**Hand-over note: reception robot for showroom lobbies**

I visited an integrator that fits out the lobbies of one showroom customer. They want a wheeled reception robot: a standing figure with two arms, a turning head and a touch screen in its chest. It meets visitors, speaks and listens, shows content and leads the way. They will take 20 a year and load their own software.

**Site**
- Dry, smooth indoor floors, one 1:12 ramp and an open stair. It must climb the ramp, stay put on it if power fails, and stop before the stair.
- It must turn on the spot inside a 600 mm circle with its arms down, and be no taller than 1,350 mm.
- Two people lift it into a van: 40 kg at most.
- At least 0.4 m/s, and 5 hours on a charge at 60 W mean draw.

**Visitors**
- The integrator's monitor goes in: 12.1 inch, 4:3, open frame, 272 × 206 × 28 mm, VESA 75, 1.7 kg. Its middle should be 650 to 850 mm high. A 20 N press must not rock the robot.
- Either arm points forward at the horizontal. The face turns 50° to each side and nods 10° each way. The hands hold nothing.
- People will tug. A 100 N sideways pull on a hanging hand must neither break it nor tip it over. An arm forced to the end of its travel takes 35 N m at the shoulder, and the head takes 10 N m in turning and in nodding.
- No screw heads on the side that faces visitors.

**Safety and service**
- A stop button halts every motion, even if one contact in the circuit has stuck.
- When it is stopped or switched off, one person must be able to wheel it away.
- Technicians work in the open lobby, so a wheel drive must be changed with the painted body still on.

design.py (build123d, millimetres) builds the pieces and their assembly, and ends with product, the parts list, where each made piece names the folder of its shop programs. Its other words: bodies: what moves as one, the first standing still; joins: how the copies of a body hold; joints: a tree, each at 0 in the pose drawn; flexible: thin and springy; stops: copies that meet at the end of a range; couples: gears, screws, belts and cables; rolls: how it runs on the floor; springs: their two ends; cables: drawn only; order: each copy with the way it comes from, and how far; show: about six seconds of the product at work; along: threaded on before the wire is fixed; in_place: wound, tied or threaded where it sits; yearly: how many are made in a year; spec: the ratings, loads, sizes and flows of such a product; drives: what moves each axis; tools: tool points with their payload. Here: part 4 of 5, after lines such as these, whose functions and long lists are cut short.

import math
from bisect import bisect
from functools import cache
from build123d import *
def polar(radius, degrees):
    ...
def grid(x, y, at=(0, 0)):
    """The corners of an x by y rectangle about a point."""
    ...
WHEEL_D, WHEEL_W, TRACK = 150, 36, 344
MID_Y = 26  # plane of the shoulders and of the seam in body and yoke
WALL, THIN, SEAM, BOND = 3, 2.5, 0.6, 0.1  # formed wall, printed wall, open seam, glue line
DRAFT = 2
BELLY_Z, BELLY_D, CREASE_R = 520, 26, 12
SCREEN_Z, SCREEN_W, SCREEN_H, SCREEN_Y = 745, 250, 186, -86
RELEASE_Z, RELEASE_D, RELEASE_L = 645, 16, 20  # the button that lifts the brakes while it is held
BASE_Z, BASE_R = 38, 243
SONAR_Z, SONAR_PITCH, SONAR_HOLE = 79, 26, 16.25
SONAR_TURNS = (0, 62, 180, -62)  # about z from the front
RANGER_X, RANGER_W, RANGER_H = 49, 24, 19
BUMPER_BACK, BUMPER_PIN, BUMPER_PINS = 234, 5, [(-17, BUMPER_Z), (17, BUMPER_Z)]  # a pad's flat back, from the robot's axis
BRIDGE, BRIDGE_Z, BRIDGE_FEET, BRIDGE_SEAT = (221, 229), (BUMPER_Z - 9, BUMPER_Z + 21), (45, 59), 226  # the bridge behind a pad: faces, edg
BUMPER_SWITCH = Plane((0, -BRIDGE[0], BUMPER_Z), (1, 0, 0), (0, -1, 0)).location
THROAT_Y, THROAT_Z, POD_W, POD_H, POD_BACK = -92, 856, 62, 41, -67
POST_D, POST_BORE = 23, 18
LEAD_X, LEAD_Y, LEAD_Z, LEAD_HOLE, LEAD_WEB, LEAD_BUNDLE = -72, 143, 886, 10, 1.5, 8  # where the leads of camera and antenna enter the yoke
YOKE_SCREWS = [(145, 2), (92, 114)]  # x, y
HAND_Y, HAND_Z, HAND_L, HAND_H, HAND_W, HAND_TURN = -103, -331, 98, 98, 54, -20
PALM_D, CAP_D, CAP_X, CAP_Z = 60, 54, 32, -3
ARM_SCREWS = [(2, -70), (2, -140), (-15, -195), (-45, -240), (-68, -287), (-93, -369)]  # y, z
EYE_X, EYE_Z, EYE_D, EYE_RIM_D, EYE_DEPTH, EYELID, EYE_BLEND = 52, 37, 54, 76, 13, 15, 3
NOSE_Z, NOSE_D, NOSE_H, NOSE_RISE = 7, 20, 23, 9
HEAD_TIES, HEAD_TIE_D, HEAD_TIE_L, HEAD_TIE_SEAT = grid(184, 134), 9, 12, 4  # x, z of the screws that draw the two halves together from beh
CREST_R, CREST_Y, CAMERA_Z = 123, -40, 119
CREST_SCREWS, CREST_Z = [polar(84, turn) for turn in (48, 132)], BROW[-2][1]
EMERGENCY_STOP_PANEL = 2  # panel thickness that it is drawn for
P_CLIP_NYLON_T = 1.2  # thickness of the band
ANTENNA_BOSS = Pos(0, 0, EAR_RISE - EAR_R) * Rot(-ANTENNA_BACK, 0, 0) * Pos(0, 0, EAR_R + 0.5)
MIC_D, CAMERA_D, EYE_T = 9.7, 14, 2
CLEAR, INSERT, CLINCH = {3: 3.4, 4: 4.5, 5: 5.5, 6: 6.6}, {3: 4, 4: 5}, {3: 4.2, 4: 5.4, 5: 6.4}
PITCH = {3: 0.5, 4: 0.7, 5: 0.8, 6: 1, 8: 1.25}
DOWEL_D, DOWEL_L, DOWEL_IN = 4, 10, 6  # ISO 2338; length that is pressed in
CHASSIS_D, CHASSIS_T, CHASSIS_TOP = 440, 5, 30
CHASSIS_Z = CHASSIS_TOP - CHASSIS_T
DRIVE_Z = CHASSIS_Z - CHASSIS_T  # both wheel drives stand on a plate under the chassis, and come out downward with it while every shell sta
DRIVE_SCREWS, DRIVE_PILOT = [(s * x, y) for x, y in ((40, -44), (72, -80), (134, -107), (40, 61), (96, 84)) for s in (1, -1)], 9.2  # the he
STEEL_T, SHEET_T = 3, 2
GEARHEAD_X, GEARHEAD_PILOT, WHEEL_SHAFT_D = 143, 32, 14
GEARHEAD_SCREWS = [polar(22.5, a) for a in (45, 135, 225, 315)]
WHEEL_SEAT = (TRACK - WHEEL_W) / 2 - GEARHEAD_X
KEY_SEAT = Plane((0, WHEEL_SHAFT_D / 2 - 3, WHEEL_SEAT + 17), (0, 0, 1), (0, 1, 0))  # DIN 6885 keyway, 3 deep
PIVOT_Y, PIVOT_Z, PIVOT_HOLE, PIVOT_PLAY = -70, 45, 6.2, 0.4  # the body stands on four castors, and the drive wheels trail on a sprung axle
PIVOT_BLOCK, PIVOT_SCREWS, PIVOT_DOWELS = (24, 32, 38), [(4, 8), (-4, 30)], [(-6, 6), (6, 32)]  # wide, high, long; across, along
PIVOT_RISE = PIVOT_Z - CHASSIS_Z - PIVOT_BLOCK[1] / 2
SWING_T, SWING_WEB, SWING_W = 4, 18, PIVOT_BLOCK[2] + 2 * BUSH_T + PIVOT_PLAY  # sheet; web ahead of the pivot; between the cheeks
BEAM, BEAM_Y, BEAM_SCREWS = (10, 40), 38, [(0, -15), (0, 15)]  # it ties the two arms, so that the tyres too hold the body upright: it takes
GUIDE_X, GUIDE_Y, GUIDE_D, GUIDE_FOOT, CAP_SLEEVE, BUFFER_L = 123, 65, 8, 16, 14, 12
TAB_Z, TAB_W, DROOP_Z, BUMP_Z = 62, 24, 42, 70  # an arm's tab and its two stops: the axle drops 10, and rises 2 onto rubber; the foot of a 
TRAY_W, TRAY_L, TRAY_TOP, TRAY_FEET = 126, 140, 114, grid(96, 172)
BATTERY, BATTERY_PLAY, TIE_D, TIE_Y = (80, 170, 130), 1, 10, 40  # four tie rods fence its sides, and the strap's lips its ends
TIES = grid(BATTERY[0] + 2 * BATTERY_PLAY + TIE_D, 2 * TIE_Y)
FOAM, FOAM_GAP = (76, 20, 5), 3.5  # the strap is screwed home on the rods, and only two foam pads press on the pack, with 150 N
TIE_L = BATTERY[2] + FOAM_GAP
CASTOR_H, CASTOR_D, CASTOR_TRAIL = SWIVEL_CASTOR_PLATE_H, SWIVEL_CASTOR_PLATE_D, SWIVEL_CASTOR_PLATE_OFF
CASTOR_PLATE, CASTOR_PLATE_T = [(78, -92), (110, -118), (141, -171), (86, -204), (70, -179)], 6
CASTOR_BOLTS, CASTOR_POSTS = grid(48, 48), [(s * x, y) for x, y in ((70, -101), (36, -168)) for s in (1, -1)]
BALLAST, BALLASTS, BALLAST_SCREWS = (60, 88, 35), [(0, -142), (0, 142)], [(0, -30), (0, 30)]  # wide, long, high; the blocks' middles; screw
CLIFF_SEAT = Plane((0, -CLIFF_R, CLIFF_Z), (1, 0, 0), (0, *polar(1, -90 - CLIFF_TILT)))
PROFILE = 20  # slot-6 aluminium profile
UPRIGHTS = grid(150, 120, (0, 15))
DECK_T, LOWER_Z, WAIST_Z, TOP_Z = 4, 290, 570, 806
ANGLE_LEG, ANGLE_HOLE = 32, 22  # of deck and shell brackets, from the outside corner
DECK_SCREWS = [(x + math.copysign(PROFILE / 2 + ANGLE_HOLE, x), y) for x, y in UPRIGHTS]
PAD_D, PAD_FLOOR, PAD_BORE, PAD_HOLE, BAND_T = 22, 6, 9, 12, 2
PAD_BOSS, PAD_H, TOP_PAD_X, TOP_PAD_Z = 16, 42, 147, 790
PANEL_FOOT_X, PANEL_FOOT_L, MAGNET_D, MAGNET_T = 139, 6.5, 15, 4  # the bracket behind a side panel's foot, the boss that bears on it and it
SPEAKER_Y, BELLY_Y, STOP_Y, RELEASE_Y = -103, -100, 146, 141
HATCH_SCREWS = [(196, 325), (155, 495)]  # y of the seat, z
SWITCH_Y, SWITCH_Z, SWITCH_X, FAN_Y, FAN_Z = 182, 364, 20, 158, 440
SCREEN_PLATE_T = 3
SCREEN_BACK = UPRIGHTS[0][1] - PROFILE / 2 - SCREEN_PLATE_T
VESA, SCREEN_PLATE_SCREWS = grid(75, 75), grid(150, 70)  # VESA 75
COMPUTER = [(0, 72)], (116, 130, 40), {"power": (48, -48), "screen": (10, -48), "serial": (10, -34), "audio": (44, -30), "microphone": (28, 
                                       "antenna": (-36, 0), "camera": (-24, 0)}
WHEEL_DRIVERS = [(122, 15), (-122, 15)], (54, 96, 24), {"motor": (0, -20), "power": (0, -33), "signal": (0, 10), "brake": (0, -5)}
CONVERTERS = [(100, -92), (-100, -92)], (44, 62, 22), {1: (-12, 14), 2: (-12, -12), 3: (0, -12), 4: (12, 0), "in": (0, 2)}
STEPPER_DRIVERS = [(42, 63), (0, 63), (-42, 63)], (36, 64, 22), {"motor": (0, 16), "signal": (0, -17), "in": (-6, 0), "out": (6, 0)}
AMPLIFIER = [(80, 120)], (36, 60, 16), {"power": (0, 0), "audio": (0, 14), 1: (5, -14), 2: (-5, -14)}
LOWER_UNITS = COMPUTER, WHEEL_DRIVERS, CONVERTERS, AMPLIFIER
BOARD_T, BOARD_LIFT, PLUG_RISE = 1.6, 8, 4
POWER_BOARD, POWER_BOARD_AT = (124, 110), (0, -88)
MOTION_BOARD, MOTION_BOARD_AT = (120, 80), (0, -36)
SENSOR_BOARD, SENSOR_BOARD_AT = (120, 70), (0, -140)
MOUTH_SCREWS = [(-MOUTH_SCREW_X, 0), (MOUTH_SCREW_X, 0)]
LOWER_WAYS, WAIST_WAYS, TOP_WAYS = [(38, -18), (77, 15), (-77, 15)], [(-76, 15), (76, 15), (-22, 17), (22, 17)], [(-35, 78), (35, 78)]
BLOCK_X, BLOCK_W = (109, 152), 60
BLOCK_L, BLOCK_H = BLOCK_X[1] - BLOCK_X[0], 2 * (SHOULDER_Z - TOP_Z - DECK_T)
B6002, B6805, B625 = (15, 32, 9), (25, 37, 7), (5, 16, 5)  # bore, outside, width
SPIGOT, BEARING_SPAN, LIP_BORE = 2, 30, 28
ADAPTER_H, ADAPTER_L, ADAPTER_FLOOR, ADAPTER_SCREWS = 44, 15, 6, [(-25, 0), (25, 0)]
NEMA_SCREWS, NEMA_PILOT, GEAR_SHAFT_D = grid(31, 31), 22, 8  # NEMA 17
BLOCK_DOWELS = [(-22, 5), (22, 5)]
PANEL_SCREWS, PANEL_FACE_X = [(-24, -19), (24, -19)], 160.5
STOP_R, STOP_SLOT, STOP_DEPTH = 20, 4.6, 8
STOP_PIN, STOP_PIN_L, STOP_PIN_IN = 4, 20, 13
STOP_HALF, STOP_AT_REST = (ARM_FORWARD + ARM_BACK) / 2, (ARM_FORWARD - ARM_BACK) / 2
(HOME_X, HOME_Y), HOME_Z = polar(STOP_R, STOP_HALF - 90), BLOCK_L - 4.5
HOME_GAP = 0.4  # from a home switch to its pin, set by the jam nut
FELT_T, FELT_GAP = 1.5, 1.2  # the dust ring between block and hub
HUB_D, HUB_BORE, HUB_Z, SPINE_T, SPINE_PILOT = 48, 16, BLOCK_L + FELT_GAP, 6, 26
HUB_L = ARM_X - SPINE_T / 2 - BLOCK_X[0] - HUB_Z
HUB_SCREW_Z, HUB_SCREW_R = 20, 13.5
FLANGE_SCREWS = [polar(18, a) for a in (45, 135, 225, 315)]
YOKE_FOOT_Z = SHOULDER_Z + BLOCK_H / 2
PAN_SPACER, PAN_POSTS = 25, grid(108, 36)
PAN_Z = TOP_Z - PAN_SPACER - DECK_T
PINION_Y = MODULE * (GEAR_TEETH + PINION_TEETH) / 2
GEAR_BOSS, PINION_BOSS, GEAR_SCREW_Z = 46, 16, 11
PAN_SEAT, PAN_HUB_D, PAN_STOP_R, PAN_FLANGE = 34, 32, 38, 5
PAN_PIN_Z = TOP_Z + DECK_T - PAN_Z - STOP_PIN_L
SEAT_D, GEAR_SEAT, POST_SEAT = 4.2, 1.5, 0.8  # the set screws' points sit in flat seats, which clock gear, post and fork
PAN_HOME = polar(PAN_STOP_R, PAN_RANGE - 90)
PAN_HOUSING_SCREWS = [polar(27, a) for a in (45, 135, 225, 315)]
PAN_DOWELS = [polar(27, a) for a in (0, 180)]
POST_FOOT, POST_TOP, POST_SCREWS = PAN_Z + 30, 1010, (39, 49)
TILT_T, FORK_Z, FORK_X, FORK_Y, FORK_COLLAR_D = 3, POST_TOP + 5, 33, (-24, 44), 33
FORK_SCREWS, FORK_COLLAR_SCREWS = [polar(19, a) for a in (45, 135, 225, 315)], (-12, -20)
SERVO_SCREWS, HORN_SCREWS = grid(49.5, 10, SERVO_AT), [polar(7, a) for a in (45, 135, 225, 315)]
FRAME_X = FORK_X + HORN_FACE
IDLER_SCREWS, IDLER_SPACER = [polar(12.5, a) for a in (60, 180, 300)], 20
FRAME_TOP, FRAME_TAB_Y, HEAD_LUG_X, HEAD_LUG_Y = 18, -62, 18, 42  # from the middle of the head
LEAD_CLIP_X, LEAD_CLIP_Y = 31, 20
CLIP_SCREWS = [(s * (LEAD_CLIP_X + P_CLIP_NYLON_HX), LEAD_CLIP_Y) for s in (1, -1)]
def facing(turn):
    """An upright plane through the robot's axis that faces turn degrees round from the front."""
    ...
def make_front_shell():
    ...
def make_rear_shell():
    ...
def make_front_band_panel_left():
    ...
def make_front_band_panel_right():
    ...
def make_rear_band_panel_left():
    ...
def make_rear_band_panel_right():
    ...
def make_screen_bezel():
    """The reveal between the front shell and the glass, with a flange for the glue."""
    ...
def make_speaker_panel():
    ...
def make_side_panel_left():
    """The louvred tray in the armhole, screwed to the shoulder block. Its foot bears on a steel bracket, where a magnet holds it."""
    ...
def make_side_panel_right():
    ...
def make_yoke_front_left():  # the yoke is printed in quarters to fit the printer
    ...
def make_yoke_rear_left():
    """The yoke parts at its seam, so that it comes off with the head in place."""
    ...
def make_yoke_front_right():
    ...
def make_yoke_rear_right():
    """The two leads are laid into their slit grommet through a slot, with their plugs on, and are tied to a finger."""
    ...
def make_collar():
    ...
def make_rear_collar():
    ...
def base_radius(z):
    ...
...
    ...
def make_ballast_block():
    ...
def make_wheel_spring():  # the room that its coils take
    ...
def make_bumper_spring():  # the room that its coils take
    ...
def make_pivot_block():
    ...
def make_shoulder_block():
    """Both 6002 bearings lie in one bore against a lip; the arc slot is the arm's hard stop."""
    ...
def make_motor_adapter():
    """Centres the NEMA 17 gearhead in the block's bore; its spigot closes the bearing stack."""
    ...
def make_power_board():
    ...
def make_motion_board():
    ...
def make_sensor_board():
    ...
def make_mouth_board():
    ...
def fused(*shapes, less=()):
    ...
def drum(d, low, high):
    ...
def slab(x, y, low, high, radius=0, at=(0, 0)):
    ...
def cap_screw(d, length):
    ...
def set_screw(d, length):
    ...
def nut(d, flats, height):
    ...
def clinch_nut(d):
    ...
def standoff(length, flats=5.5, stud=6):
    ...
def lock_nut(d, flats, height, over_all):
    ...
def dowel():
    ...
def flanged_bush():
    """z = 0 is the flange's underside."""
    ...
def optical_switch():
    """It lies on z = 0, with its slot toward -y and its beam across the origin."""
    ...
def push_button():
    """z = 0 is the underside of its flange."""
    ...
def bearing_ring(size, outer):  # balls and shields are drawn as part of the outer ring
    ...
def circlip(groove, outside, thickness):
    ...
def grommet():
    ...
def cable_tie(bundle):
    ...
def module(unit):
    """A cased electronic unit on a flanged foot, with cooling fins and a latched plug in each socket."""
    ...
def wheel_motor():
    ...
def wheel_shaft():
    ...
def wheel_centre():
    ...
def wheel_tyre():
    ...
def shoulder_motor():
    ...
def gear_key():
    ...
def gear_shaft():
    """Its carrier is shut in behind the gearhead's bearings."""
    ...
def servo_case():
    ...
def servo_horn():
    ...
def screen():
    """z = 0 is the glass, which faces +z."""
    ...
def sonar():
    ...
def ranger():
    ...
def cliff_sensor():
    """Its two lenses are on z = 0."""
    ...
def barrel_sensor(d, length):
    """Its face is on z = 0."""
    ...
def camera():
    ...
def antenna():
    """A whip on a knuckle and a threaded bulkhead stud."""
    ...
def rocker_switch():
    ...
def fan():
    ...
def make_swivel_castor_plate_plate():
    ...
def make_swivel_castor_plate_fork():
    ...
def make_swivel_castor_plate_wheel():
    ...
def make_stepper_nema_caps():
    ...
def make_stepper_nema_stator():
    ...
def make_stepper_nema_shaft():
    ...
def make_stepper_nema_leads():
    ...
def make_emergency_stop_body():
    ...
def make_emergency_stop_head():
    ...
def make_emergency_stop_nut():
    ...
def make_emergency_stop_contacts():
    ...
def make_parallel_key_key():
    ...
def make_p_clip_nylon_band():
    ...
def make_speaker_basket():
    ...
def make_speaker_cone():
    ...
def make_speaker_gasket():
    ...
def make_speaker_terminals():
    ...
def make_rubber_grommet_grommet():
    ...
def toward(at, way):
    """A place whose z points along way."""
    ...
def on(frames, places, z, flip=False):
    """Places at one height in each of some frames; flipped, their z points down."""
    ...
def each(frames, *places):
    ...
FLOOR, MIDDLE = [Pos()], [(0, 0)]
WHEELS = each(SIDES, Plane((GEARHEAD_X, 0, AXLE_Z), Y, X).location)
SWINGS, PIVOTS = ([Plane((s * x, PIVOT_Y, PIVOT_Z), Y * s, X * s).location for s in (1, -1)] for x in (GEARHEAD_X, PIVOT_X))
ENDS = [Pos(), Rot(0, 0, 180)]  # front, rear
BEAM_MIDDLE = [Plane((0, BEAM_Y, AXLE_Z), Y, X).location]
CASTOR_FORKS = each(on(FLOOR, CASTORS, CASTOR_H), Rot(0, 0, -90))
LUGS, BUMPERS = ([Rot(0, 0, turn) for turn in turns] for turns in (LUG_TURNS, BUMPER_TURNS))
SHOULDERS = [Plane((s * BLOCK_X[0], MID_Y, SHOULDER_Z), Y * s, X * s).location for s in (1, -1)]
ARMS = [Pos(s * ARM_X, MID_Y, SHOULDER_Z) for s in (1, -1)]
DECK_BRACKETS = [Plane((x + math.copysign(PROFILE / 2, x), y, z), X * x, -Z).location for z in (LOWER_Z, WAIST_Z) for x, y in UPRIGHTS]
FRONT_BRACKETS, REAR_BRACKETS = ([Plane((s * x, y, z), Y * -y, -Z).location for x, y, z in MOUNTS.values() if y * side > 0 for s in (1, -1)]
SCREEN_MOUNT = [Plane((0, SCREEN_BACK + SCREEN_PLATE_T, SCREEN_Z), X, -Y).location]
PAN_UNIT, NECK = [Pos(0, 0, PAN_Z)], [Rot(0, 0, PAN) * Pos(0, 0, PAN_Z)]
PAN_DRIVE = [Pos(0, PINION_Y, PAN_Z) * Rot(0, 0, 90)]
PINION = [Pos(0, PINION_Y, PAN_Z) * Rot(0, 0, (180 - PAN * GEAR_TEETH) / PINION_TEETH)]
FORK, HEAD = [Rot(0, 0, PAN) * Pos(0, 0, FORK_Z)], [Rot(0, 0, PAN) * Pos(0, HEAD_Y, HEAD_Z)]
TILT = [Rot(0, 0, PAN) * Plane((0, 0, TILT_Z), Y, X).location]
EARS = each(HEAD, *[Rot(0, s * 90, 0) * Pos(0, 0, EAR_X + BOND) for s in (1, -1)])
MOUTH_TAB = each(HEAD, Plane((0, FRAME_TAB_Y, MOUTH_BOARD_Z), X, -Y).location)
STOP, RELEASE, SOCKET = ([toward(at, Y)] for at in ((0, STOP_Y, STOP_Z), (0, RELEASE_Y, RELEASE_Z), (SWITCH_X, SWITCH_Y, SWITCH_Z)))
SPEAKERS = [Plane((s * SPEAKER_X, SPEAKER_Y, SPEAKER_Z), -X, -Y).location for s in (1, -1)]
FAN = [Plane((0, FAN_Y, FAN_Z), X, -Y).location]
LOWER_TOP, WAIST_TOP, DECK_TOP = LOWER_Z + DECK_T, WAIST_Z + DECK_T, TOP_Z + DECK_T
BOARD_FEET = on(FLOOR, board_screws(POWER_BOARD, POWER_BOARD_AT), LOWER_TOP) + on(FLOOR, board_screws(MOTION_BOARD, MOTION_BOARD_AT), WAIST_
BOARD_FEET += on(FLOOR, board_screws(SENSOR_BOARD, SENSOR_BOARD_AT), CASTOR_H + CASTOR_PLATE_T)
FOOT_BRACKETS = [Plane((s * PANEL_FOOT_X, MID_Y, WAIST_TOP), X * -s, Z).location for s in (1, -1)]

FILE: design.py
TOP_PADS = [toward((s * TOP_PAD_X, SCREEN_BACK, TOP_PAD_Z), Y) for s in (1, -1)]
FRAME_BOLTS = each(DECK_BRACKETS, toward((0, 0, ANGLE_HOLE), X)) + on(SCREEN_MOUNT, SCREEN_PLATE_SCREWS, 0)  # on the uprights' faces
SONAR_R, RANGER_R = BASE_R - 14, base_radius(SONAR_Z) - WALL - 0.5
RANGER_TURN = math.degrees(math.asin(RANGER_X / (RANGER_R + WALL / 2)))

PLACES = {
    # chassis and wheel drives
    "Chassis plate": on(FLOOR, MIDDLE, CHASSIS_Z),
    "Upright": on(FLOOR, UPRIGHTS, CHASSIS_TOP),
    "Upright screw": on(FLOOR, UPRIGHTS, CHASSIS_Z, True) + on(FLOOR, UPRIGHTS, DECK_TOP),
    "Chassis clinch nut": on(FLOOR, DRIVE_SCREWS, CHASSIS_TOP),
    "Ballast block": on(FLOOR, BALLASTS, CHASSIS_TOP),
    "Ballast screw": on(FLOOR, shifted(BALLAST_SCREWS, BALLASTS), CHASSIS_Z, True),
    "Drive plate": on(FLOOR, MIDDLE, DRIVE_Z),
    "Drive plate screw": on(FLOOR, DRIVE_SCREWS, DRIVE_Z, True),
    "Pivot block": on(PIVOTS, [(0, -PIVOT_RISE)], 0),
    "Pivot block screw": on(FLOOR, under_blocks(PIVOT_SCREWS, PIVOT_X, PIVOT_Y), DRIVE_Z, True),
    "Dowel": on(FLOOR, under_blocks(PIVOT_DOWELS, PIVOT_X, PIVOT_Y), CHASSIS_Z + DOWEL_IN, True)
    + on(FLOOR, under_blocks(BLOCK_DOWELS, BLOCK_X[0], MID_Y), DECK_TOP + DOWEL_IN, True) + on(PAN_UNIT, PAN_DOWELS, -DOWEL_IN),
    "Pivot bush": each(PIVOTS, Rot(180, 0, 0), Pos(0, 0, PIVOT_BLOCK[2])),
    "Pivot sleeve": on(SWINGS, MIDDLE, -SWING_W),
    "Swing arm left": SWINGS[:1],
    "Swing arm right": SWINGS[1:],
    "Pivot bolt": on(SWINGS, MIDDLE, SWING_T),
    "Pivot nut": on(SWINGS, MIDDLE, -SWING_W - SWING_T, True),
    "Cross beam": BEAM_MIDDLE,
    "Beam screw": on(BEAM_MIDDLE, BEAM_SCREWS, GEARHEAD_X + SWING_T) + on(BEAM_MIDDLE, BEAM_SCREWS, -GEARHEAD_X - SWING_T, True),
    "Spring guide": on(FLOOR, GUIDES, CHASSIS_Z),
    "Spring guide screw": on(FLOOR, GUIDES, DRIVE_Z, True),
    "Wheel spring": on(FLOOR, GUIDES, SPRING_Z),
    "Spring cap": on(FLOOR, GUIDES, CHASSIS_Z + GUIDE_L),
    "Buffer": on(FLOOR, GUIDES, BUMP_Z),
    "Spring cap screw": on(FLOOR, GUIDES, CHASSIS_Z + GUIDE_L + 3),
    "Wheel gearmotor": WHEELS,
    "Wheel gearmotor shaft": WHEELS,
    "Gearmotor screw": on(WHEELS, GEARHEAD_SCREWS, SWING_T),
    "Wheel key": each(WHEELS, KEY_SEAT.location),
    "Wheel centre": on(WHEELS, MIDDLE, WHEEL_SEAT),
    "Tyre": on(WHEELS, MIDDLE, WHEEL_SEAT),
    "Wheel washer": on(WHEELS, MIDDLE, WHEEL_SEAT + WHEEL_W),
    "Wheel screw": on(WHEELS, MIDDLE, WHEEL_SEAT + WHEEL_W + 2),
    # castors
    "Castor plate": on(ENDS, MIDDLE, CASTOR_H),
    "Castor top": CASTOR_TOPS,
    "Castor fork": CASTOR_FORKS,
    "Castor wheel": CASTOR_FORKS,
    "Castor screw with thread lock": on(CASTOR_TOPS, CASTOR_BOLTS, -2, True),
    "Castor spacer": on(ENDS, CASTOR_POSTS, CHASSIS_TOP),
    "Castor spacer screw": on(ENDS, CASTOR_POSTS, CHASSIS_Z, True),
    # battery
    "Battery tray": on(FLOOR, MIDDLE, CHASSIS_TOP),
    "Tray screw": on(FLOOR, TRAY_FEET, CHASSIS_TOP + SHEET_T),
    "Battery": on(FLOOR, MIDDLE, TRAY_TOP),
    "Battery strap": on(FLOOR, MIDDLE, TRAY_TOP + TIE_L),
    "Battery pad": on(ENDS, [(0, -TIE_Y)], TRAY_TOP + TIE_L, True),
    "Tie rod": on(FLOOR, TIES, TRAY_TOP),
    "Tie rod screw": on(FLOOR, TIES, TRAY_TOP - SHEET_T, True) + on(FLOOR, TIES, TRAY_TOP + TIE_L + SHEET_T),
    # base cover
    "Base cover": FLOOR,
    "Cover lug": LUGS,
    "Cover insert": on(FLOOR, LUG_SCREWS, CHASSIS_TOP, True),
    "Cover screw": on(FLOOR, LUG_SCREWS, CHASSIS_Z, True),
    "Cliff sensor": each(LUGS, CLIFF_SEAT.location),
    "Bumper pad": BUMPERS,
    "Bumper spring": on(each(BUMPERS, facing(0).location), BUMPER_PINS, BRIDGE_SEAT),
    "Bumper bridge": BUMPERS,
    "Bumper switch": each(BUMPERS, BUMPER_SWITCH),
    "Ultrasonic sensor": [facing(turn).location * Pos(0, sonar_z(turn), SONAR_R) for turn in SONAR_TURNS] + [Plane((0, THROAT_Y, THROAT_Z), X, -Y).location],
    "Infrared ranger": [facing(s * RANGER_TURN).location * Pos(0, SONAR_Z, RANGER_R) * Rot(-DRAFT, 0, 0) for s in (1, -1)],
    # decks and electronics
    "Deck bracket": DECK_BRACKETS,
    "Frame bolt": on(FRAME_BOLTS, MIDDLE, STEEL_T),
    "Frame washer": on(FRAME_BOLTS, MIDDLE, -PROFILE, True),
    "Frame nut": on(FRAME_BOLTS, MIDDLE, -PROFILE - 1, True),
    "Lower deck": on(FLOOR, MIDDLE, LOWER_Z),
    "Waist deck": on(FLOOR, MIDDLE, WAIST_Z),
    "Shoulder deck": on(FLOOR, MIDDLE, TOP_Z),
    "Deck screw": on(FLOOR, DECK_SCREWS, LOWER_TOP) + on(FLOOR, DECK_SCREWS, WAIST_TOP),
    "Deck nut": on(DECK_BRACKETS, [(ANGLE_HOLE, 0)], STEEL_T),
    "Grommet": on(FLOOR, LOWER_WAYS, LOWER_Z) + on(FLOOR, WAIST_WAYS, WAIST_Z) + on(FLOOR, TOP_WAYS, TOP_Z),
    "Shell bracket": FRONT_BRACKETS + REAR_BRACKETS + FOOT_BRACKETS,
    "Shell bracket screw": on(FRONT_BRACKETS + REAR_BRACKETS + FOOT_BRACKETS, [(ANGLE_HOLE - 2, -8), (ANGLE_HOLE - 2, 8)], SHEET_T),
    "Shell clinch nut": each(REAR_BRACKETS, toward((SHEET_T, 0, ANGLE_HOLE), X)),
    "Computer": on(FLOOR, COMPUTER[0], LOWER_TOP),
    "Wheel driver": on(FLOOR, WHEEL_DRIVERS[0], LOWER_TOP),
    "Converter 12 V": on(FLOOR, CONVERTERS[0][:1], LOWER_TOP),
    "Converter 6 V": on(FLOOR, CONVERTERS[0][1:], LOWER_TOP),
    "Stepper driver": on(FLOOR, STEPPER_DRIVERS[0], WAIST_TOP),
    "Amplifier": on(FLOOR, AMPLIFIER[0], LOWER_TOP),
    "Module screw": on(FLOOR, [at for unit in LOWER_UNITS for at in module_screws(unit)], LOWER_TOP + 2) + on(FLOOR, module_screws(STEPPER_DRIVERS), WAIST_TOP + 2),
    "Power board": on(FLOOR, [POWER_BOARD_AT], LOWER_TOP + BOARD_LIFT),
    "Motion board": on(FLOOR, [MOTION_BOARD_AT], WAIST_TOP + BOARD_LIFT),
    "Sensor board": on(FLOOR, [SENSOR_BOARD_AT], CASTOR_H + CASTOR_PLATE_T + BOARD_LIFT),
    "Mouth board": on(MOUTH_TAB, MIDDLE, BOARD_LIFT),
    "Board standoff": BOARD_FEET,
    "Board screw": on(BOARD_FEET, MIDDLE, BOARD_LIFT + BOARD_T),
    "Screen plate": SCREEN_MOUNT,
    "Screen": [Plane((0, SCREEN_Y, SCREEN_Z), X, -Y).location],
    "Screen screw": on(SCREEN_MOUNT, VESA, 0, True),
    # shoulder units
    "Shoulder block": SHOULDERS,
    "Block screw": on(FLOOR, BLOCK_SCREWS, TOP_Z, True),
    "Shoulder bearing outer": each(SHOULDERS, Pos(0, 0, SPIGOT), Pos(0, 0, SPIGOT + BEARING_SPAN)),
    "Shoulder bearing inner": each(SHOULDERS, Pos(0, 0, SPIGOT), Pos(0, 0, SPIGOT + BEARING_SPAN)),
    "Shoulder spacer": on(SHOULDERS, MIDDLE, SPIGOT + B6002[2]),
    "Shoulder shaft": SHOULDERS,
    "Shoulder circlip": on(SHOULDERS, MIDDLE, SPIGOT - 0.05),
    "Motor adapter": SHOULDERS,
    "Adapter screw": on(SHOULDERS, ADAPTER_SCREWS, -ADAPTER_L, True),
    "Shoulder gearmotor": on(SHOULDERS, MIDDLE, -ADAPTER_L),
    "Shoulder gearmotor shaft": on(SHOULDERS, MIDDLE, -ADAPTER_L),
    "Shoulder motor screw": on(SHOULDERS, NEMA_SCREWS, ADAPTER_FLOOR - ADAPTER_L),
    "Coupling key": on(SHOULDERS, MIDDLE, -ADAPTER_L),
    "Arm hub": on(SHOULDERS, MIDDLE, HUB_Z),
    "Hub screw": each(SHOULDERS, *[toward((0, s * HUB_SCREW_R, HUB_Z + HUB_SCREW_Z), Y * s) for s in (1, -1)]),
    "Stop pin": [frame * Pos(*polar(STOP_R, s * STOP_AT_REST - 90), HUB_Z + STOP_PIN_IN - STOP_PIN_L) for frame, s in zip(SHOULDERS, (1, -1))] + on(NECK, [(0, -PAN_STOP_R)], PAN_PIN_Z),
    "Home switch": [frame * toward((s * (HOME_X + STOP_PIN / 2 + HOME_GAP), HOME_Y, HOME_Z), X * -s) for frame, s in zip(SHOULDERS, (1, -1))] + on(PAN_UNIT, [PAN_HOME], PAN_PIN_Z - HOME_GAP),
    "Home jam nut": [frame * toward((s * BLOCK_W / 2, HOME_Y, HOME_Z), X * s) for frame, s in zip(SHOULDERS, (1, -1))] + on(PAN_UNIT, [PAN_HOME], 0, True),
    "Felt ring": on(SHOULDERS, MIDDLE, BLOCK_L),
    # pan unit and neck
    "Pan plate": PAN_UNIT,
    "Pan plate spacer": on(PAN_UNIT, PAN_POSTS, DECK_T),
    "Pan plate screw": on(PAN_UNIT, PAN_POSTS, 0, True),
    "Pan housing": PAN_UNIT,
    "Pan housing screw": on(PAN_UNIT, PAN_HOUSING_SCREWS, -PAN_FLANGE, True),
    "Pan bearing outer": each(PAN_UNIT, Pos(0, 0, -PAN_SEAT), Pos(0, 0, -B6805[2])),
    "Pan bearing inner": each(PAN_UNIT, Pos(0, 0, -PAN_SEAT), Pos(0, 0, -B6805[2])),
    "Pan spacer": on(PAN_UNIT, MIDDLE, B6805[2] - PAN_SEAT),
    "Pan hub": NECK,
    "Pan circlip": on(NECK, MIDDLE, -PAN_SEAT - 0.05),
    "Pan gear": NECK,
    "Gear set screw": each(NECK, toward((0, GEAR_SEAT - PAN_HUB_D / 2 - 8, GEAR_SCREW_Z), -Y)),
    "Pan motor": PAN_DRIVE,
    "Pan motor stator": PAN_DRIVE,
    "Pan motor leads": PAN_DRIVE,
    "Pan motor shaft": PINION,
    "Pan motor screw": on(PAN_UNIT, shifted(NEMA_SCREWS, [(0, PINION_Y)]), DECK_T),
    "Pan pinion": PINION,
    "Pinion set screw": each(PINION, toward((0, PINION_BOSS / 2, GEAR_SCREW_Z), Y)),
    "Neck post": on(NECK, MIDDLE, POST_FOOT - PAN_Z),
    "Post set screw": each(NECK, *[toward((0, POST_D / 2 - POST_SEAT + 6, z), Y) for z in POST_SCREWS]) + each(FORK, *[toward((0, POST_D / 2 - POST_SEAT + 6, z), Y) for z in FORK_COLLAR_SCREWS]),
    # body shells
    "Front shell": FLOOR,
    "Rear shell": FLOOR,
    "Front band panel left": FLOOR,
    "Front band panel right": FLOOR,
    "Rear band panel left": FLOOR,
    "Rear band panel right": FLOOR,
    "Lower front pad left": FLOOR,
    "Lower front pad right": FLOOR,
    "Waist front pad left": FLOOR,
    "Waist front pad right": FLOOR,
    "Top front pad left": FLOOR,
    "Top front pad right": FLOOR,
    "Hem tongue left": FLOOR,
    "Hem tongue right": FLOOR,
    "Waist tongue left": FLOOR,
    "Waist tongue right": FLOOR,
    "Lower rear pad left": FLOOR,
    "Lower rear pad right": FLOOR,
    "Waist rear pad left": FLOOR,
    "Waist rear pad right": FLOOR,
    "Top rear pad left": FLOOR,
    "Top rear pad right": FLOOR,
    "Shell insert": each(FRONT_BRACKETS, toward((0, 0, ANGLE_HOLE), X)) + TOP_PADS + [toward((0, y, z), Y) for y, z in HATCH_SCREWS],
    "Front shell screw": each(FRONT_BRACKETS, toward((SHEET_T, 0, ANGLE_HOLE), X)) + on(TOP_PADS, MIDDLE, SCREEN_PLATE_T),
    "Rear shell screw": each(REAR_BRACKETS, toward((-PAD_FLOOR, 0, ANGLE_HOLE), -X)),
    "Screen bezel": FLOOR,
    "Speaker panel": FLOOR,
    "Loudspeaker basket": SPEAKERS,
    "Loudspeaker cone": SPEAKERS,
    "Loudspeaker gasket": SPEAKERS,
    "Loudspeaker terminals": SPEAKERS,
    "Belly cup": FLOOR,
    "Presence sensor": [Plane((0, BELLY_Y, BELLY_Z), X, -Y).location],
    "Lower hatch lug": FLOOR,
    "Upper hatch lug": FLOOR,
    "Hatch": FLOOR,
    "Hatch screw": [toward((0, y + 4, z), Y) for y, z in HATCH_SCREWS],
    "Main switch": [Plane((-SWITCH_X, SWITCH_Y, SWITCH_Z), X, Y).location],
    "Charge socket": SOCKET,
    "Charge socket nut": on(SOCKET, MIDDLE, -5),
    "Fan": FAN,
    "Fan insert": on(FAN, grid(50, 50), 0),
    "Fan screw": on(FAN, grid(50, 50), 15),
    "Stop seat": FLOOR,
    "Emergency stop button body": STOP,
    "Emergency stop button head": STOP,
    "Emergency stop button nut": on(STOP, MIDDLE, EMERGENCY_STOP_PANEL - THIN),
    "Emergency stop button contacts": STOP,
    "Brake release button": RELEASE,
    "Brake release nut": on(RELEASE, MIDDLE, -WALL, True),
    "Side panel left": FLOOR,
    "Side panel right": FLOOR,
    "Side panel screw": on(SHOULDERS, PANEL_SCREWS, PANEL_FACE_X - BLOCK_X[0]),
    "Panel magnet": each(FOOT_BRACKETS, toward((0, 0, ANGLE_HOLE), -X)),
    "Yoke front left": FLOOR,
    "Yoke front right": FLOOR,
    "Yoke rear left": FLOOR,
    "Yoke rear right": FLOOR,
    "Lead grommet": [toward((LEAD_X, LEAD_Y, LEAD_Z), Y)],
    "Lead tie": [Plane((LEAD_X, LEAD_Y - 11.2, LEAD_Z), X, -Y).location],
    "Collar": FLOOR,
    "Rear collar": FLOOR,
    "Yoke standoff": on(FLOOR, YOKE_POSTS, DECK_TOP),
    "Yoke screw": on(FLOOR, [(s * x, y) for x, y in YOKE_SCREWS for s in (1, -1)], YOKE_FOOT_Z + 4),
    # arms
    "Arm spine": each(ARMS, Plane.YZ.offset(-SPINE_T / 2).location),
    "Upper arm outer left": ARMS[:1],
    "Upper arm inner left": ARMS[:1],
    "Forearm outer left": ARMS[:1],
    "Forearm inner left": ARMS[:1],
    "Upper arm outer right": ARMS[1:],
    "Upper arm inner right": ARMS[1:],
    "Forearm outer right": ARMS[1:],
    "Forearm inner right": ARMS[1:],
    "Arm insert": [arm * toward((s * SPINE_T / 2, y, z), X * -s) for arm, s in zip(ARMS, (1, -1)) for y, z in ARM_SCREWS],
    "Arm screw": [arm * toward((-s * (SPINE_T / 2 + 4), y, z), X * -s) for arm, s in zip(ARMS, (1, -1)) for y, z in ARM_SCREWS],
    "Flange screw with thread lock": on(SHOULDERS, FLANGE_SCREWS, HUB_Z + HUB_L + SPINE_T),
    "Palm insert": each(ARMS, *[HAND * Rot(0, s * 90, 0) * Pos(0, 0, HAND_W / 2) for s in (1, -1)]),
    "Shoulder cap": [arm * toward((s * CAP_X, 0, CAP_Z), X * s) for arm, s in zip(ARMS, (1, -1))],
    # tilt unit and head
    "Fork collar": FORK,
    "Tilt fork": FORK,
    "Fork screw with thread lock": on(FORK, FORK_SCREWS, TILT_T),
    "Tilt servo": on(TILT, MIDDLE, FORK_X),
    "Tilt servo horn": on(TILT, MIDDLE, FORK_X),
    "Servo screw": on(TILT, SERVO_SCREWS, FORK_X + 2.5),
    "Head frame": HEAD,
    "Mouth clinch nut": on(MOUTH_TAB, MOUTH_SCREWS, -TILT_T, True),
    "Horn screw with thread lock": on(TILT, HORN_SCREWS, FRAME_X + TILT_T),
    "Idler clinch nut": on(TILT, MIDDLE, TILT_T - FORK_X),
    "Idler washer": on(TILT, MIDDLE, -FORK_X, True),
    "Idler spacer": on(TILT, MIDDLE, -FRAME_X - TILT_T),
    "Idler bearing outer": on(TILT, MIDDLE, -FRAME_X - TILT_T, True),
    "Idler bearing inner": on(TILT, MIDDLE, -FRAME_X - TILT_T, True),
    "Idler housing": on(TILT, MIDDLE, -FRAME_X - TILT_T, True),
    "Idler housing screw": on(TILT, IDLER_SCREWS, -FRAME_X - TILT_T - B625[2] - 2, True),
    "Idler axle screw": on(TILT, MIDDLE, -FRAME_X - TILT_T - B625[2], True),
    "Face shell": HEAD,
    "Rear head shell": HEAD,
    "Head screw": on(HEAD, grid(2 * HEAD_LUG_X, 2 * HEAD_LUG_Y), FRAME_TOP + 7),
    "Seam insert": each(HEAD, *[toward((x, 0, z), Y) for x, z in HEAD_TIES]),
    "Seam screw": each(HEAD, *[toward((x, HEAD_TIE_SEAT, z), Y) for x, z in HEAD_TIES]),
    "Lead clip": each(HEAD, Pos(LEAD_CLIP_X, LEAD_CLIP_Y, FRAME_TOP), Pos(-LEAD_CLIP_X, LEAD_CLIP_Y, FRAME_TOP) * Rot(0, 0, 180)),
    "Lead clip screw": on(HEAD, CLIP_SCREWS, FRAME_TOP + 2 * P_CLIP_NYLON_T + 0.2),
    "Crest": HEAD,
    "Crest insert": on(HEAD, CREST_SCREWS, CREST_Z),
    "Crest screw": on(HEAD, CREST_SCREWS, CREST_Z + 4.5),
    "Chin": HEAD,
    "Mouth panel": HEAD,
    "Eye window": each(HEAD, *[on_face(x, EYE_Z).offset(-EYE_DEPTH - 2 - EYE_T).location for x in (EYE_X, -EYE_X)]),
    "Ear cap left": EARS[:1],
    "Ear cap right": EARS[1:],
    "Antenna": [EARS[1] * ANTENNA_BOSS],
    "Antenna nut": [EARS[1] * ANTENNA_BOSS * Pos(0, 0, -7)],
    "Camera": each(HEAD, Plane((0, CREST_Y - 3, CAMERA_Z), X, -Y).location),
    "Microphone": each(HEAD, on_face(0, NOSE_Z).offset(-2).location),
}


def placed(name, shape):
    return [place * shape for place in PLACES[name]]


if __name__ == "__main__":
    assembly = Compound(children=[
        *placed("Chassis plate", make_chassis_plate()),  # Chassis plate
        *placed("Upright", make_upright()),  # Upright
        *placed("Upright screw", cap_screw(5, 16)),  # Upright screw
        *placed("Chassis clinch nut", clinch_nut(5)),  # Chassis clinch nut
        *placed("Ballast block", make_ballast_block()),  # Ballast block
        *placed("Ballast screw", cap_screw(5, 16)),  # Ballast screw
        *placed("Drive plate", make_drive_plate()),  # Drive plate
        *placed("Drive plate screw", cap_screw(5, 16)),  # Drive plate screw
        *placed("Pivot block", make_pivot_block()),  # Pivot block
        *placed("Pivot block screw", cap_screw(5, 12)),  # Pivot block screw
        *placed("Dowel", dowel()),  # Dowel
        *placed("Pivot bush", flanged_bush()),  # Pivot bush
        *placed("Pivot sleeve", make_pivot_sleeve()),  # Pivot sleeve
        *placed("Swing arm left", make_swing_arm_left()),  # Swing arm left
        *placed("Swing arm right", make_swing_arm_right()),  # Swing arm right
        *placed("Pivot bolt", cap_screw(6, 60)),  # Pivot bolt
        *placed("Pivot nut", lock_nut(6, 10, 5.2, 7)),  # Pivot nut
        *placed("Cross beam", make_cross_beam()),  # Cross beam
        *placed("Beam screw", cap_screw(5, 16)),  # Beam screw
        *placed("Spring guide", make_spring_guide()),  # Spring guide
        *placed("Spring guide screw", cap_screw(5, 12)),  # Spring guide screw
        *placed("Wheel spring", make_wheel_spring()),  # Wheel spring
        *placed("Spring cap", make_spring_cap()),  # Spring cap
        *placed("Buffer", sleeve(CAP_SLEEVE, GUIDE_D + 0.5, 0, BUFFER_L)),  # Buffer
        *placed("Spring cap screw", cap_screw(4, 10)),  # Spring cap screw
        *placed("Wheel gearmotor", wheel_motor()),  # Wheel gearmotor
        *placed("Wheel gearmotor shaft", wheel_shaft()),  # Wheel gearmotor shaft
        *placed("Gearmotor screw", cap_screw(5, 12)),  # Gearmotor screw
        *placed("Wheel key", make_parallel_key_key()),  # Wheel key
        *placed("Wheel centre", wheel_centre()),  # Wheel centre
        *placed("Tyre", wheel_tyre()),  # Tyre
        *placed("Wheel washer", sleeve(24, 5.3, 0, 2)),  # Wheel washer
        *placed("Wheel screw", cap_screw(5, 12)),  # Wheel screw
        *placed("Castor plate", make_castor_plate()),  # Castor plate
        *placed("Castor top", make_swivel_castor_plate_plate()),  # Castor top
        *placed("Castor fork", make_swivel_castor_plate_fork()),  # Castor fork
        *placed("Castor wheel", make_swivel_castor_plate_wheel()),  # Castor wheel
        *placed("Castor screw with thread lock", cap_screw(6, 8)),  # Castor screw with thread lock
        *placed("Castor spacer", sleeve(10, 5.3, 0, CASTOR_H - CHASSIS_TOP)),  # Castor spacer
        *placed("Castor spacer screw", cap_screw(5, 50)),  # Castor spacer screw
        *placed("Battery tray", make_battery_tray()),  # Battery tray
        *placed("Tray screw", cap_screw(4, 8)),  # Tray screw
        *placed("Battery", slab(*BATTERY[:2], 0, BATTERY[2], 6)),  # Battery
        *placed("Battery strap", make_battery_strap()),  # Battery strap
        *placed("Battery pad", slab(*FOAM[:2], 0, FOAM[2])),  # Battery pad
        *placed("Tie rod", make_tie_rod()),  # Tie rod
        *placed("Tie rod screw", cap_screw(5, 12)),  # Tie rod screw
        *placed("Base cover", make_base_cover()),  # Base cover
        *placed("Cover lug", make_cover_lug()),  # Cover lug
        *placed("Cover insert", sleeve(INSERT[4], 4, -8, 0)),  # Cover insert
        *placed("Cover screw", cap_screw(4, 12)),  # Cover screw

        *placed("Cliff sensor", cliff_sensor()),  # Cliff sensor
        *placed("Bumper pad", make_bumper_pad()),  # Bumper pad
        *placed("Bumper spring", make_bumper_spring()),  # Bumper spring
        *placed("Bumper bridge", make_bumper_bridge()),  # Bumper bridge
        *placed("Bumper switch", optical_switch()),  # Bumper switch
        *placed("Ultrasonic sensor", sonar()),  # Ultrasonic sensor
        *placed("Infrared ranger", ranger()),  # Infrared ranger
        *placed("Deck bracket", make_deck_bracket()),  # Deck bracket
        *placed("Frame bolt", cap_screw(5, 35)),  # Frame bolt
        *placed("Frame washer", sleeve(15, 5.3, 0, 1)),  # Frame washer
        *placed("Frame nut", lock_nut(5, 8, 4.7, 6.2)),  # Frame nut
        *placed("Lower deck", make_lower_deck()),  # Lower deck
        *placed("Waist deck", make_waist_deck()),  # Waist deck
        *placed("Shoulder deck", make_shoulder_deck()),  # Shoulder deck
        *placed("Deck screw", cap_screw(5, 16)),  # Deck screw
        *placed("Deck nut", lock_nut(5, 8, 4.7, 6.2)),  # Deck nut
        *placed("Grommet", grommet()),  # Grommet
        *placed("Shell bracket", make_shell_bracket()),  # Shell bracket
        *placed("Shell bracket screw", cap_screw(4, 6)),  # Shell bracket screw
        *placed("Shell clinch nut", clinch_nut(4)),  # Shell clinch nut
        *placed("Computer", module(COMPUTER)),  # Computer
        *placed("Wheel driver", module(WHEEL_DRIVERS)),  # Wheel driver
        *placed("Converter 12 V", module(CONVERTERS)),  # Converter 12 V
        *placed("Converter 6 V", module(CONVERTERS)),  # Converter 6 V
        *placed("Stepper driver", module(STEPPER_DRIVERS)),  # Stepper driver
        *placed("Amplifier", module(AMPLIFIER)),  # Amplifier
        *placed("Module screw", cap_screw(3, 6)),  # Module screw
        *placed("Power board", make_power_board()),  # Power board
        *placed("Motion board", make_motion_board()),  # Motion board
        *placed("Sensor board", make_sensor_board()),  # Sensor board
        *placed("Mouth board", make_mouth_board()),  # Mouth board
        *placed("Board standoff", standoff(BOARD_LIFT)),  # Board standoff
        *placed("Board screw", cap_screw(3, 6)),  # Board screw
        *placed("Screen plate", make_screen_plate()),  # Screen plate
        *placed("Screen", screen()),  # Screen
        *placed("Screen screw", cap_screw(4, 10)),  # Screen screw
        *placed("Shoulder block", make_shoulder_block()),  # Shoulder block
        *placed("Block screw", cap_screw(4, 12)),  # Block screw
        *placed("Shoulder bearing outer", bearing_ring(B6002, True)),  # Shoulder bearing outer
        *placed("Shoulder bearing inner", bearing_ring(B6002, False)),  # Shoulder bearing inner
        *placed("Shoulder spacer", make_shoulder_spacer()),  # Shoulder spacer
        *placed("Shoulder shaft", make_shoulder_shaft()),  # Shoulder shaft
        *placed("Shoulder circlip", circlip(14.3, 19, 1)),  # Shoulder circlip
        *placed("Motor adapter", make_motor_adapter()),  # Motor adapter
        *placed("Adapter screw", cap_screw(4, 25)),  # Adapter screw
        *placed("Shoulder gearmotor", shoulder_motor()),  # Shoulder gearmotor
        *placed("Shoulder gearmotor shaft", gear_shaft()),  # Shoulder gearmotor shaft
        *placed("Shoulder motor screw", cap_screw(3, 10)),  # Shoulder motor screw
        *placed("Coupling key", gear_key()),  # Coupling key
        *placed("Arm hub", make_arm_hub()),  # Arm hub
        *placed("Hub screw", cap_screw(4, 10)),  # Hub screw
        *placed("Stop pin", drum(STOP_PIN, 0, STOP_PIN_L)),  # Stop pin
        *placed("Home switch", barrel_sensor(5, 24)),  # Home switch
        *placed("Home jam nut", nut(5, 7, 2.7)),  # Home jam nut
        *placed("Felt ring", sleeve(35, 29, 0, FELT_T)),  # Felt ring
        *placed("Pan plate", make_pan_plate()),  # Pan plate
        *placed("Pan plate spacer", sleeve(8, 4.3, 0, PAN_SPACER)),  # Pan plate spacer
        *placed("Pan plate screw", cap_screw(4, 35)),  # Pan plate screw
        *placed("Pan housing", make_pan_housing()),  # Pan housing
        *placed("Pan housing screw", cap_screw(4, 10)),  # Pan housing screw
        *placed("Pan bearing outer", bearing_ring(B6805, True)),  # Pan bearing outer
        *placed("Pan bearing inner", bearing_ring(B6805, False)),  # Pan bearing inner
        *placed("Pan spacer", make_pan_spacer()),  # Pan spacer
        *placed("Pan hub", make_pan_hub()),  # Pan hub
        *placed("Pan circlip", circlip(23.9, 29, 1.2)),  # Pan circlip
        *placed("Pan gear", make_pan_gear()),  # Pan gear
        *placed("Gear set screw", set_screw(4, 8)),  # Gear set screw
        *placed("Pan motor", make_stepper_nema_caps()),  # Pan motor
        *placed("Pan motor stator", make_stepper_nema_stator()),  # Pan motor stator
        *placed("Pan motor leads", make_stepper_nema_leads()),  # Pan motor leads
        *placed("Pan motor shaft", make_stepper_nema_shaft()),  # Pan motor shaft
        *placed("Pan motor screw", cap_screw(3, 8)),  # Pan motor screw
        *placed("Pan pinion", make_pan_pinion()),  # Pan pinion
        *placed("Pinion set screw", set_screw(3, 6)),  # Pinion set screw
        *placed("Neck post", make_neck_post()),  # Neck post
        *placed("Post set screw", set_screw(4, 6)),  # Post set screw
        *placed("Front shell", make_front_shell()),  # Front shell
        *placed("Rear shell", make_rear_shell()),  # Rear shell
        *placed("Front band panel left", make_front_band_panel_left()),  # Front band panel left
        *placed("Front band panel right", make_front_band_panel_right()),  # Front band panel right
        *placed("Rear band panel left", make_rear_band_panel_left()),  # Rear band panel left
        *placed("Rear band panel right", make_rear_band_panel_right()),  # Rear band panel right
        *placed("Lower front pad left", make_lower_front_pad_left()),  # Lower front pad left
        *placed("Lower front pad right", make_lower_front_pad_right()),  # Lower front pad right
        *placed("Waist front pad left", make_waist_front_pad_left()),  # Waist front pad left
        *placed("Waist front pad right", make_waist_front_pad_right()),  # Waist front pad right
        *placed("Top front pad left", make_top_front_pad_left()),  # Top front pad left
        *placed("Top front pad right", make_top_front_pad_right()),  # Top front pad right
        *placed("Hem tongue left", make_hem_tongue_left()),  # Hem tongue left
        *placed("Hem tongue right", make_hem_tongue_right()),  # Hem tongue right
        *placed("Waist tongue left", make_waist_tongue_left()),  # Waist tongue left
        *placed("Waist tongue right", make_waist_tongue_right()),  # Waist tongue right
        *placed("Lower rear pad left", make_lower_rear_pad_left()),  # Lower rear pad left
        *placed("Lower rear pad right", make_lower_rear_pad_right()),  # Lower rear pad right
        *placed("Waist rear pad left", make_waist_rear_pad_left()),  # Waist rear pad left
        *placed("Waist rear pad right", make_waist_rear_pad_right()),  # Waist rear pad right
        *placed("Top rear pad left", make_top_rear_pad_left()),  # Top rear pad left
        *placed("Top rear pad right", make_top_rear_pad_right()),  # Top rear pad right
        *placed("Shell insert", sleeve(INSERT[4], 4, -8, 0)),  # Shell insert
        *placed("Front shell screw", cap_screw(4, 10)),  # Front shell screw
        *placed("Rear shell screw", cap_screw(4, 12)),  # Rear shell screw
        *placed("Screen bezel", make_screen_bezel()),  # Screen bezel
        *placed("Speaker panel", make_speaker_panel()),  # Speaker panel
        *placed("Loudspeaker basket", make_speaker_basket()),  # Loudspeaker basket
        *placed("Loudspeaker cone", make_speaker_cone()),  # Loudspeaker cone
        *placed("Loudspeaker gasket", make_speaker_gasket()),  # Loudspeaker gasket
        *placed("Loudspeaker terminals", make_speaker_terminals()),  # Loudspeaker terminals
        *placed("Belly cup", make_belly_cup()),  # Belly cup
        *placed("Presence sensor", slab(30, 20, -10, 0, 2)),  # Presence sensor
        *placed("Lower hatch lug", make_lower_hatch_lug()),  # Lower hatch lug
        *placed("Upper hatch lug", make_upper_hatch_lug()),  # Upper hatch lug
        *placed("Hatch", make_hatch()),  # Hatch
        *placed("Hatch screw", cap_screw(4, 12)),  # Hatch screw
        *placed("Main switch", rocker_switch()),  # Main switch
        *placed("Charge socket", fused(drum(19, 0, 5), drum(16, -11, 0), less=[drum(12, -3, 5)])),  # Charge socket
        *placed("Charge socket nut", nut(16, 19, 3)),  # Charge socket nut
        *placed("Fan", fan()),  # Fan
        *placed("Fan insert", sleeve(INSERT[3], 3, -6, 0)),  # Fan insert
        *placed("Fan screw", cap_screw(3, 20)),  # Fan screw
        *placed("Stop seat", make_stop_seat()),  # Stop seat
        *placed("Emergency stop button body", make_emergency_stop_body()),  # Emergency stop button body
        *placed("Emergency stop button head", make_emergency_stop_head()),  # Emergency stop button head
        *placed("Emergency stop button nut", make_emergency_stop_nut()),  # Emergency stop button nut
        *placed("Emergency stop button contacts", make_emergency_stop_contacts()),  # Emergency stop button contacts
        *placed("Brake release button", push_button()),  # Brake release button
        *placed("Brake release nut", nut(RELEASE_D, 19, 3)),  # Brake release nut
        *placed("Side panel left", make_side_panel_left()),  # Side panel left
        *placed("Side panel right", make_side_panel_right()),  # Side panel right
        *placed("Side panel screw", cap_screw(3, 16)),  # Side panel screw
        *placed("Panel magnet", drum(MAGNET_D, 0, MAGNET_T)),  # Panel magnet
        *placed("Yoke front left", make_yoke_front_left()),  # Yoke front left
        *placed("Yoke front right", make_yoke_front_right()),  # Yoke front right
        *placed("Yoke rear left", make_yoke_rear_left()),  # Yoke rear left
        *placed("Yoke rear right", make_yoke_rear_right()),  # Yoke rear right
        *placed("Lead grommet", make_rubber_grommet_grommet()),  # Lead grommet
        *placed("Lead tie", cable_tie(LEAD_BUNDLE)),  # Lead tie
        *placed("Collar", make_collar()),  # Collar
        *placed("Rear collar", make_rear_collar()),  # Rear collar
        *placed("Yoke standoff", standoff(BLOCK_H)),  # Yoke standoff
        *placed("Yoke screw", cap_screw(3, 8)),  # Yoke screw
        *placed("Arm spine", make_arm_spine()),  # Arm spine
        *placed("Upper arm outer left", make_upper_arm_outer_left()),  # Upper arm outer left
        *placed("Upper arm inner left", make_upper_arm_inner_left()),  # Upper arm inner left
        *placed("Forearm outer left", make_forearm_outer_left()),  # Forearm outer left
        *placed("Forearm inner left", make_forearm_inner_left()),  # Forearm inner left
        *placed("Upper arm outer right", make_upper_arm_outer_right()),  # Upper arm outer right
        *placed("Upper arm inner right", make_upper_arm_inner_right()),  # Upper arm inner right
        *placed("Forearm outer right", make_forearm_outer_right()),  # Forearm outer right
        *placed("Forearm inner right", make_forearm_inner_right()),  # Forearm inner right
        *placed("Arm insert", sleeve(INSERT[3], 3, -6, 0)),  # Arm insert
        *placed("Arm screw", cap_screw(3, 16)),  # Arm screw
        *placed("Flange screw with thread lock", cap_screw(4, 12)),  # Flange screw with thread lock
        *placed("Palm insert", make_palm_insert()),  # Palm insert
        *placed("Shoulder cap", make_shoulder_cap()),  # Shoulder cap
        *placed("Fork collar", make_fork_collar()),  # Fork collar
        *placed("Tilt fork", make_tilt_fork()),  # Tilt fork
        *placed("Fork screw with thread lock", cap_screw(3, 8)),  # Fork screw with thread lock
        *placed("Tilt servo", servo_case()),  # Tilt servo
        *placed("Tilt servo horn", servo_horn()),  # Tilt servo horn
        *placed("Servo screw", cap_screw(3, 6)),  # Servo screw
        *placed("Head frame", make_head_frame()),  # Head frame
        *placed("Mouth clinch nut", clinch_nut(3)),  # Mouth clinch nut
        *placed("Horn screw with thread lock", cap_screw(3, 6)),  # Horn screw with thread lock
        *placed("Idler clinch nut", clinch_nut(5)),  # Idler clinch nut
        *placed("Idler washer", sleeve(10, 5.3, 0, 1)),  # Idler washer
        *placed("Idler spacer", sleeve(8, 5.2, 0, IDLER_SPACER)),  # Idler spacer
        *placed("Idler bearing outer", bearing_ring(B625, True)),  # Idler bearing outer
        *placed("Idler bearing inner", bearing_ring(B625, False)),  # Idler bearing inner
        *placed("Idler housing", make_idler_housing()),  # Idler housing
        *placed("Idler housing screw", cap_screw(3, 10)),  # Idler housing screw
        *placed("Idler axle screw", cap_screw(5, 35)),  # Idler axle screw
        *placed("Face shell", make_face_shell()),  # Face shell
        *placed("Rear head shell", make_rear_head_shell()),  # Rear head shell
        *placed("Head screw", cap_screw(3, 10)),  # Head screw
        *placed("Seam insert", sleeve(INSERT[3], 3, -6, 0)),  # Seam insert
        *placed("Seam screw", cap_screw(3, 10)),  # Seam screw
        *placed("Lead clip", make_p_clip_nylon_band()),  # Lead clip
        *placed("Lead clip screw", cap_screw(4, 6)),  # Lead clip screw
        *placed("Crest", make_crest()),  # Crest
        *placed("Crest insert", sleeve(INSERT[3], 3, -6, 0)),  # Crest insert
        *placed("Crest screw", cap_screw(3, 10)),  # Crest screw
        *placed("Chin", make_chin()),  # Chin
        *placed("Mouth panel", make_mouth_panel()),  # Mouth panel
        *placed("Eye window", make_eye_window()),  # Eye window
        *placed("Ear cap left", make_ear_cap_left()),  # Ear cap left
        *placed("Ear cap right", make_ear_cap_right()),  # Ear cap right
        *placed("Antenna", antenna()),  # Antenna
        *placed("Antenna nut", nut(6, 8, 2)),  # Antenna nut
        *placed("Camera", camera()),  # Camera
        *placed("Microphone", drum(MIC_D, -4.5, 0)),  # Microphone
    ])

# ======== The product
WHITE, LIGHT_BLUE, DARK_BLUE, BLACK, RAW = "#e2e5e0 paint", "#5db6df paint", "#0a55a4 paint", "#1b1b1c paint", "light grey plastic"
ALUMINIUM, SHEET, STEEL = "aluminium 6061-T6", "aluminium 5052-H32", "mild steel S235"
WHEEL_MOTOR = "brushless planetary gear motor 56 mm, 24 V 60 W 3000 rpm, 50:1, 7.6 N m, with encoder, plug, lip seal and spring-applied brake 0.14 N m"
SHOULDER_MOTOR = "NEMA 17 stepper gear motor 24 V 1.3 A, planetary gearbox 20:1, 3.5 N m, with encoder and keyed shaft"
PAN_MOTOR = "NEMA stepper motor 17, 42 x 34, D shaft 5, 0.26 N m"
SERVO = "hobby servo standard 60 g, digital, 180 deg, 2 N m, 6 V, with potentiometer and round horn"
WHEEL = "drive wheel 150 x 36, rubber on aluminium, bore 14 with keyway, 80 kg"
CASTOR = "swivel castor, top plate 60 x 60, 50 x 20 rubber, 40 kg"
STOP_BUTTON = "emergency stop button 22 mm, 40 mm head, twist release, 2 NC"
LOUDSPEAKER = "small loudspeaker 40 x 5.5, 8 ohm, 1 W"
RELEASE_BUTTON = "momentary push button 16 mm, flat head, 1 NO, 36 V 2 A"
CHARGE_SOCKET, ANTENNA = "circular panel socket GX16, 3 poles, 7 A", "Wi-Fi whip antenna with bulkhead stud"


def made(name, material, finish):
    return {"folder": name.lower().replace(" ", "_"), "material": material, "finish": finish}


def bought(name, material=None, finish=None, grams=None, threads=None):
    return {key: value for key, value in dict(bought=name, material=material, finish=finish, grams=grams, threads=threads).items() if value}


def tapped(d, places, start, end, pitch=None, male=False):
    return [{"male": male, "d": d, "pitch": pitch or PITCH[d], "from": [x, y, start], "to": [x, y, end]} for x, y in places]


def stud(d, start, end, pitch=None):
    return tapped(d, MIDDLE, start, end, pitch, True)


def copies(name, *numbers):
    """Some copies of a piece, or all."""
    return [f"{name}-{k}" for k in numbers or range(1, len(PLACES[name]) + 1)]


def share(name, index, parts=2):
    """The first, second ... of equal shares of a piece's copies."""
    count = len(PLACES[name]) // parts
    return copies(name)[(index - 1) * count:index * count]


def put(what, way=None, travel=40, path=None):
    names = what if isinstance(what, list) else copies(what) if what in PLACES else [what]
    return {"put": names} | ({"path": [list(move) for move in path]} if path else {} if way is None else {"from": list(way), "travel": travel})


def group(name, *moves):
    return {"group": name, "steps": list(moves)}


def axis_of(name, number=1):
    return PLACES[name][number - 1].z_axis.direction


def one_by_one(name, *numbers, sign=1, travel=20):
    """Copies that each come in along their own axis."""
    return [put(f"{name}-{k}", axis_of(name, k) * sign, travel) for k in numbers or range(1, len(PLACES[name]) + 1)]


def bearing(name, number):
    return [f"{name} bearing outer-{number}", f"{name} bearing inner-{number}"]


def brackets_under(*numbers):
    return [put(copies("Shell bracket", *numbers), -Z), put([name for k in numbers for name in share("Shell bracket screw", k, 12)], -Z, 15),
            put(copies("Shell clinch nut", *[k - 4 for k in numbers if k > 4]), -Y, 5)]


HANDED = [(1, "left", X), (2, "right", -X)]
HEAD_LEFT, HEAD_BACK = HEAD[0].x_axis.direction, HEAD[0].y_axis.direction
CORNERS = list(enumerate(("front left", "front right", "rear left", "rear right"), 1))
BUMPER_NAMES = list(enumerate(("left front bumper", "left side bumper", "right side bumper", "right front bumper"), 1))
FRONT_PADS = [f"{level} front pad {hand}" for level in ("Lower", "Waist", "Top") for _, hand, _ in HANDED]


def sensor_steps(sensor, jam_nut, k):
    """The jam nut is run onto the barrel before the sensor is screwed in."""
    name = f"{sensor.lower()} {k}"
    return [group(name, put(f"{sensor}-{k}"), *one_by_one(jam_nut, k, sign=-1, travel=25)), put(f"@{name}", axis_of(jam_nut, k), 25)]


def drive_steps(k, hand, out):
    return [group(f"{hand} drive", put(f"Pivot block-{k}"), put(share("Dowel", k, 5), -Z, 15), *one_by_one("Pivot bush", 2 * k - 1, 2 * k), put(f"Pivot sleeve-{k}", out, 50),
                  put(f"Swing arm {hand}", -Y), put(f"Pivot bolt-{k}", out, 70), put(f"Pivot nut-{k}", -out, 15),
                  put([f"Wheel gearmotor-{k}", f"Wheel gearmotor shaft-{k}"], -out, 100), put(share("Gearmotor screw", k), out)),
            put(f"@{hand} drive", Z, 100), put(share("Pivot block screw", k), -Z, 20)]


def wheel_steps(k, hand, out):
    return [put(share("Beam screw", k), out), put(f"Wheel spring-{k}", Z), group(f"{hand} cap", put(f"Spring cap-{k}"), put(f"Buffer-{k}", -Z, 15)), put(f"@{hand} cap", Z),
            put(f"Spring cap screw-{k}", Z), put(f"Wheel key-{k}", Z, 15), put([f"Wheel centre-{k}", f"Tyre-{k}"], out, 70), put(f"Wheel washer-{k}", out), put(f"Wheel screw-{k}", out)]


def frame_steps(level):
    numbers = range(4 * level - 3, 4 * level + 1)
    return [*one_by_one("Frame bolt", *numbers, travel=40), *one_by_one("Frame washer", *numbers), *one_by_one("Frame nut", *numbers)]


def castor_steps(k, end):
    units = [put([f"Castor {part}-{n}" for part in ("top", "fork", "wheel")], -Z) for n in (2 * k - 1, 2 * k)]
    return [group(f"{end} castors", put(f"Castor plate-{k}"), *units, put(share("Castor screw with thread lock", k), -Z, 10)), put(f"@{end} castors", Z, 100)]


def bumper_steps(k, inward):
    return [put(f"Bumper pad-{k}", inward, 20), put(share("Bumper spring", k, 4), inward, 20),
            group(f"bridge {k}", put(f"Bumper bridge-{k}"), put(f"Bumper switch-{k}", inward, 20)), put(f"@bridge {k}", inward, 30)]


def pad_steps(k, pad):
    """A front pad is screwed to the frame first, which then is the jig in which the shell is bonded to it."""
    return [group(pad.lower(), put(pad), put(f"Shell insert-{k}", Y, 15)), put(f"@{pad.lower()}", -Y, 60), put(f"Front shell screw-{k}", Y, 20)]


def shoulder_steps(k, hand, out):
    """The first bearing is pressed onto the shaft by its inner ring; the finished spindle slides into the block."""
    return [group(f"{hand} shoulder motor", put([f"Shoulder gearmotor-{k}", f"Shoulder gearmotor shaft-{k}"]), put(f"Coupling key-{k}", Y * out.X, 15),
                  put(f"Motor adapter-{k}", out), put(share("Shoulder motor screw", k), out)),
            group(f"{hand} spindle", put(f"Shoulder shaft-{k}"), put(bearing("Shoulder", 2 * k), -out, 60), put(f"Shoulder spacer-{k}", -out, 50), put(bearing("Shoulder", 2 * k - 1), -out),
                  put(f"Shoulder circlip-{k}", -out, 20)),
            group(f"{hand} shoulder", put(f"Shoulder block-{k}"), put(share("Dowel", k + 2, 5), -Z, 15), put(f"@{hand} spindle", -out, 90), put(f"Felt ring-{k}", out, 50),
                  group(f"{hand} hub", put(f"Arm hub-{k}"), put(f"Stop pin-{k}", -out)), put(f"@{hand} hub", out, 50), *one_by_one("Hub screw", 2 * k - 1, 2 * k, travel=30),
                  put(f"@{hand} shoulder motor", -out), put(share("Adapter screw", k), -out, 90), *sensor_steps("Home switch", "Home jam nut", k))]


def arm_steps(k, hand, out):
    inserts = share("Arm insert", k)
    return [group(f"{hand} arm", put(f"Upper arm outer {hand}-1"), put(f"Forearm outer {hand}-1", -Z), put(inserts, -out, 15), put(f"Arm spine-{k}", -out),
                  put(f"Upper arm inner {hand}-1", -out), put(f"Forearm inner {hand}-1", -out), put(share("Arm screw", k), -out, 50), *one_by_one("Palm insert", 2 * k - 1, 2 * k)),
            put(f"@{hand} arm", out, 70), put(share("Flange screw with thread lock", k), out, 50), put(f"Shoulder cap-{k}", out)]


def arm_copies(k, hand):
    halves = [f"{part} {side} {hand}-1" for part in ("Upper arm", "Forearm") for side in ("outer", "inner")]
    shared = ("Shoulder shaft", "Shoulder bearing inner", "Shoulder circlip", "Shoulder gearmotor shaft", "Coupling key", "Arm hub", "Hub screw", "Arm spine", "Arm insert",
              "Arm screw", "Flange screw with thread lock", "Palm insert", "Shoulder cap")
    return [*[copy for name in shared for copy in share(name, k)], f"Stop pin-{k}", *halves]


def swing_to(face, stop_d, stop_z):
    """The swing arm's angle at which the face of its tab at that height meets the rear edge of a round stop."""
    y, z = GUIDE_Y + stop_d / 2 - 0.5 - PIVOT_Y, stop_z - PIVOT_Z
    return round(math.degrees(math.atan2(z, y) - math.asin((face - PIVOT_Z) / math.hypot(y, z))), 2)


DROOP, BUMP = swing_to(TAB_Z, GUIDE_FOOT, DROOP_Z), swing_to(SPRING_Z, CAP_SLEEVE, BUMP_Z)


def spring_ends(name, number, length, first, second):
    foot, top = at_copy(name, number, (0, 0, 0), (0, 0, length))
    return {"copy": f"{name}-{number}", "from": [first, list(foot)], "to": [second, list(top)]}


def all_copies(*names):
    return [copy for name in names for copy in copies(name)]


def joined(how, host, *guests):
    return [[guest, host, how] for guest in guests]
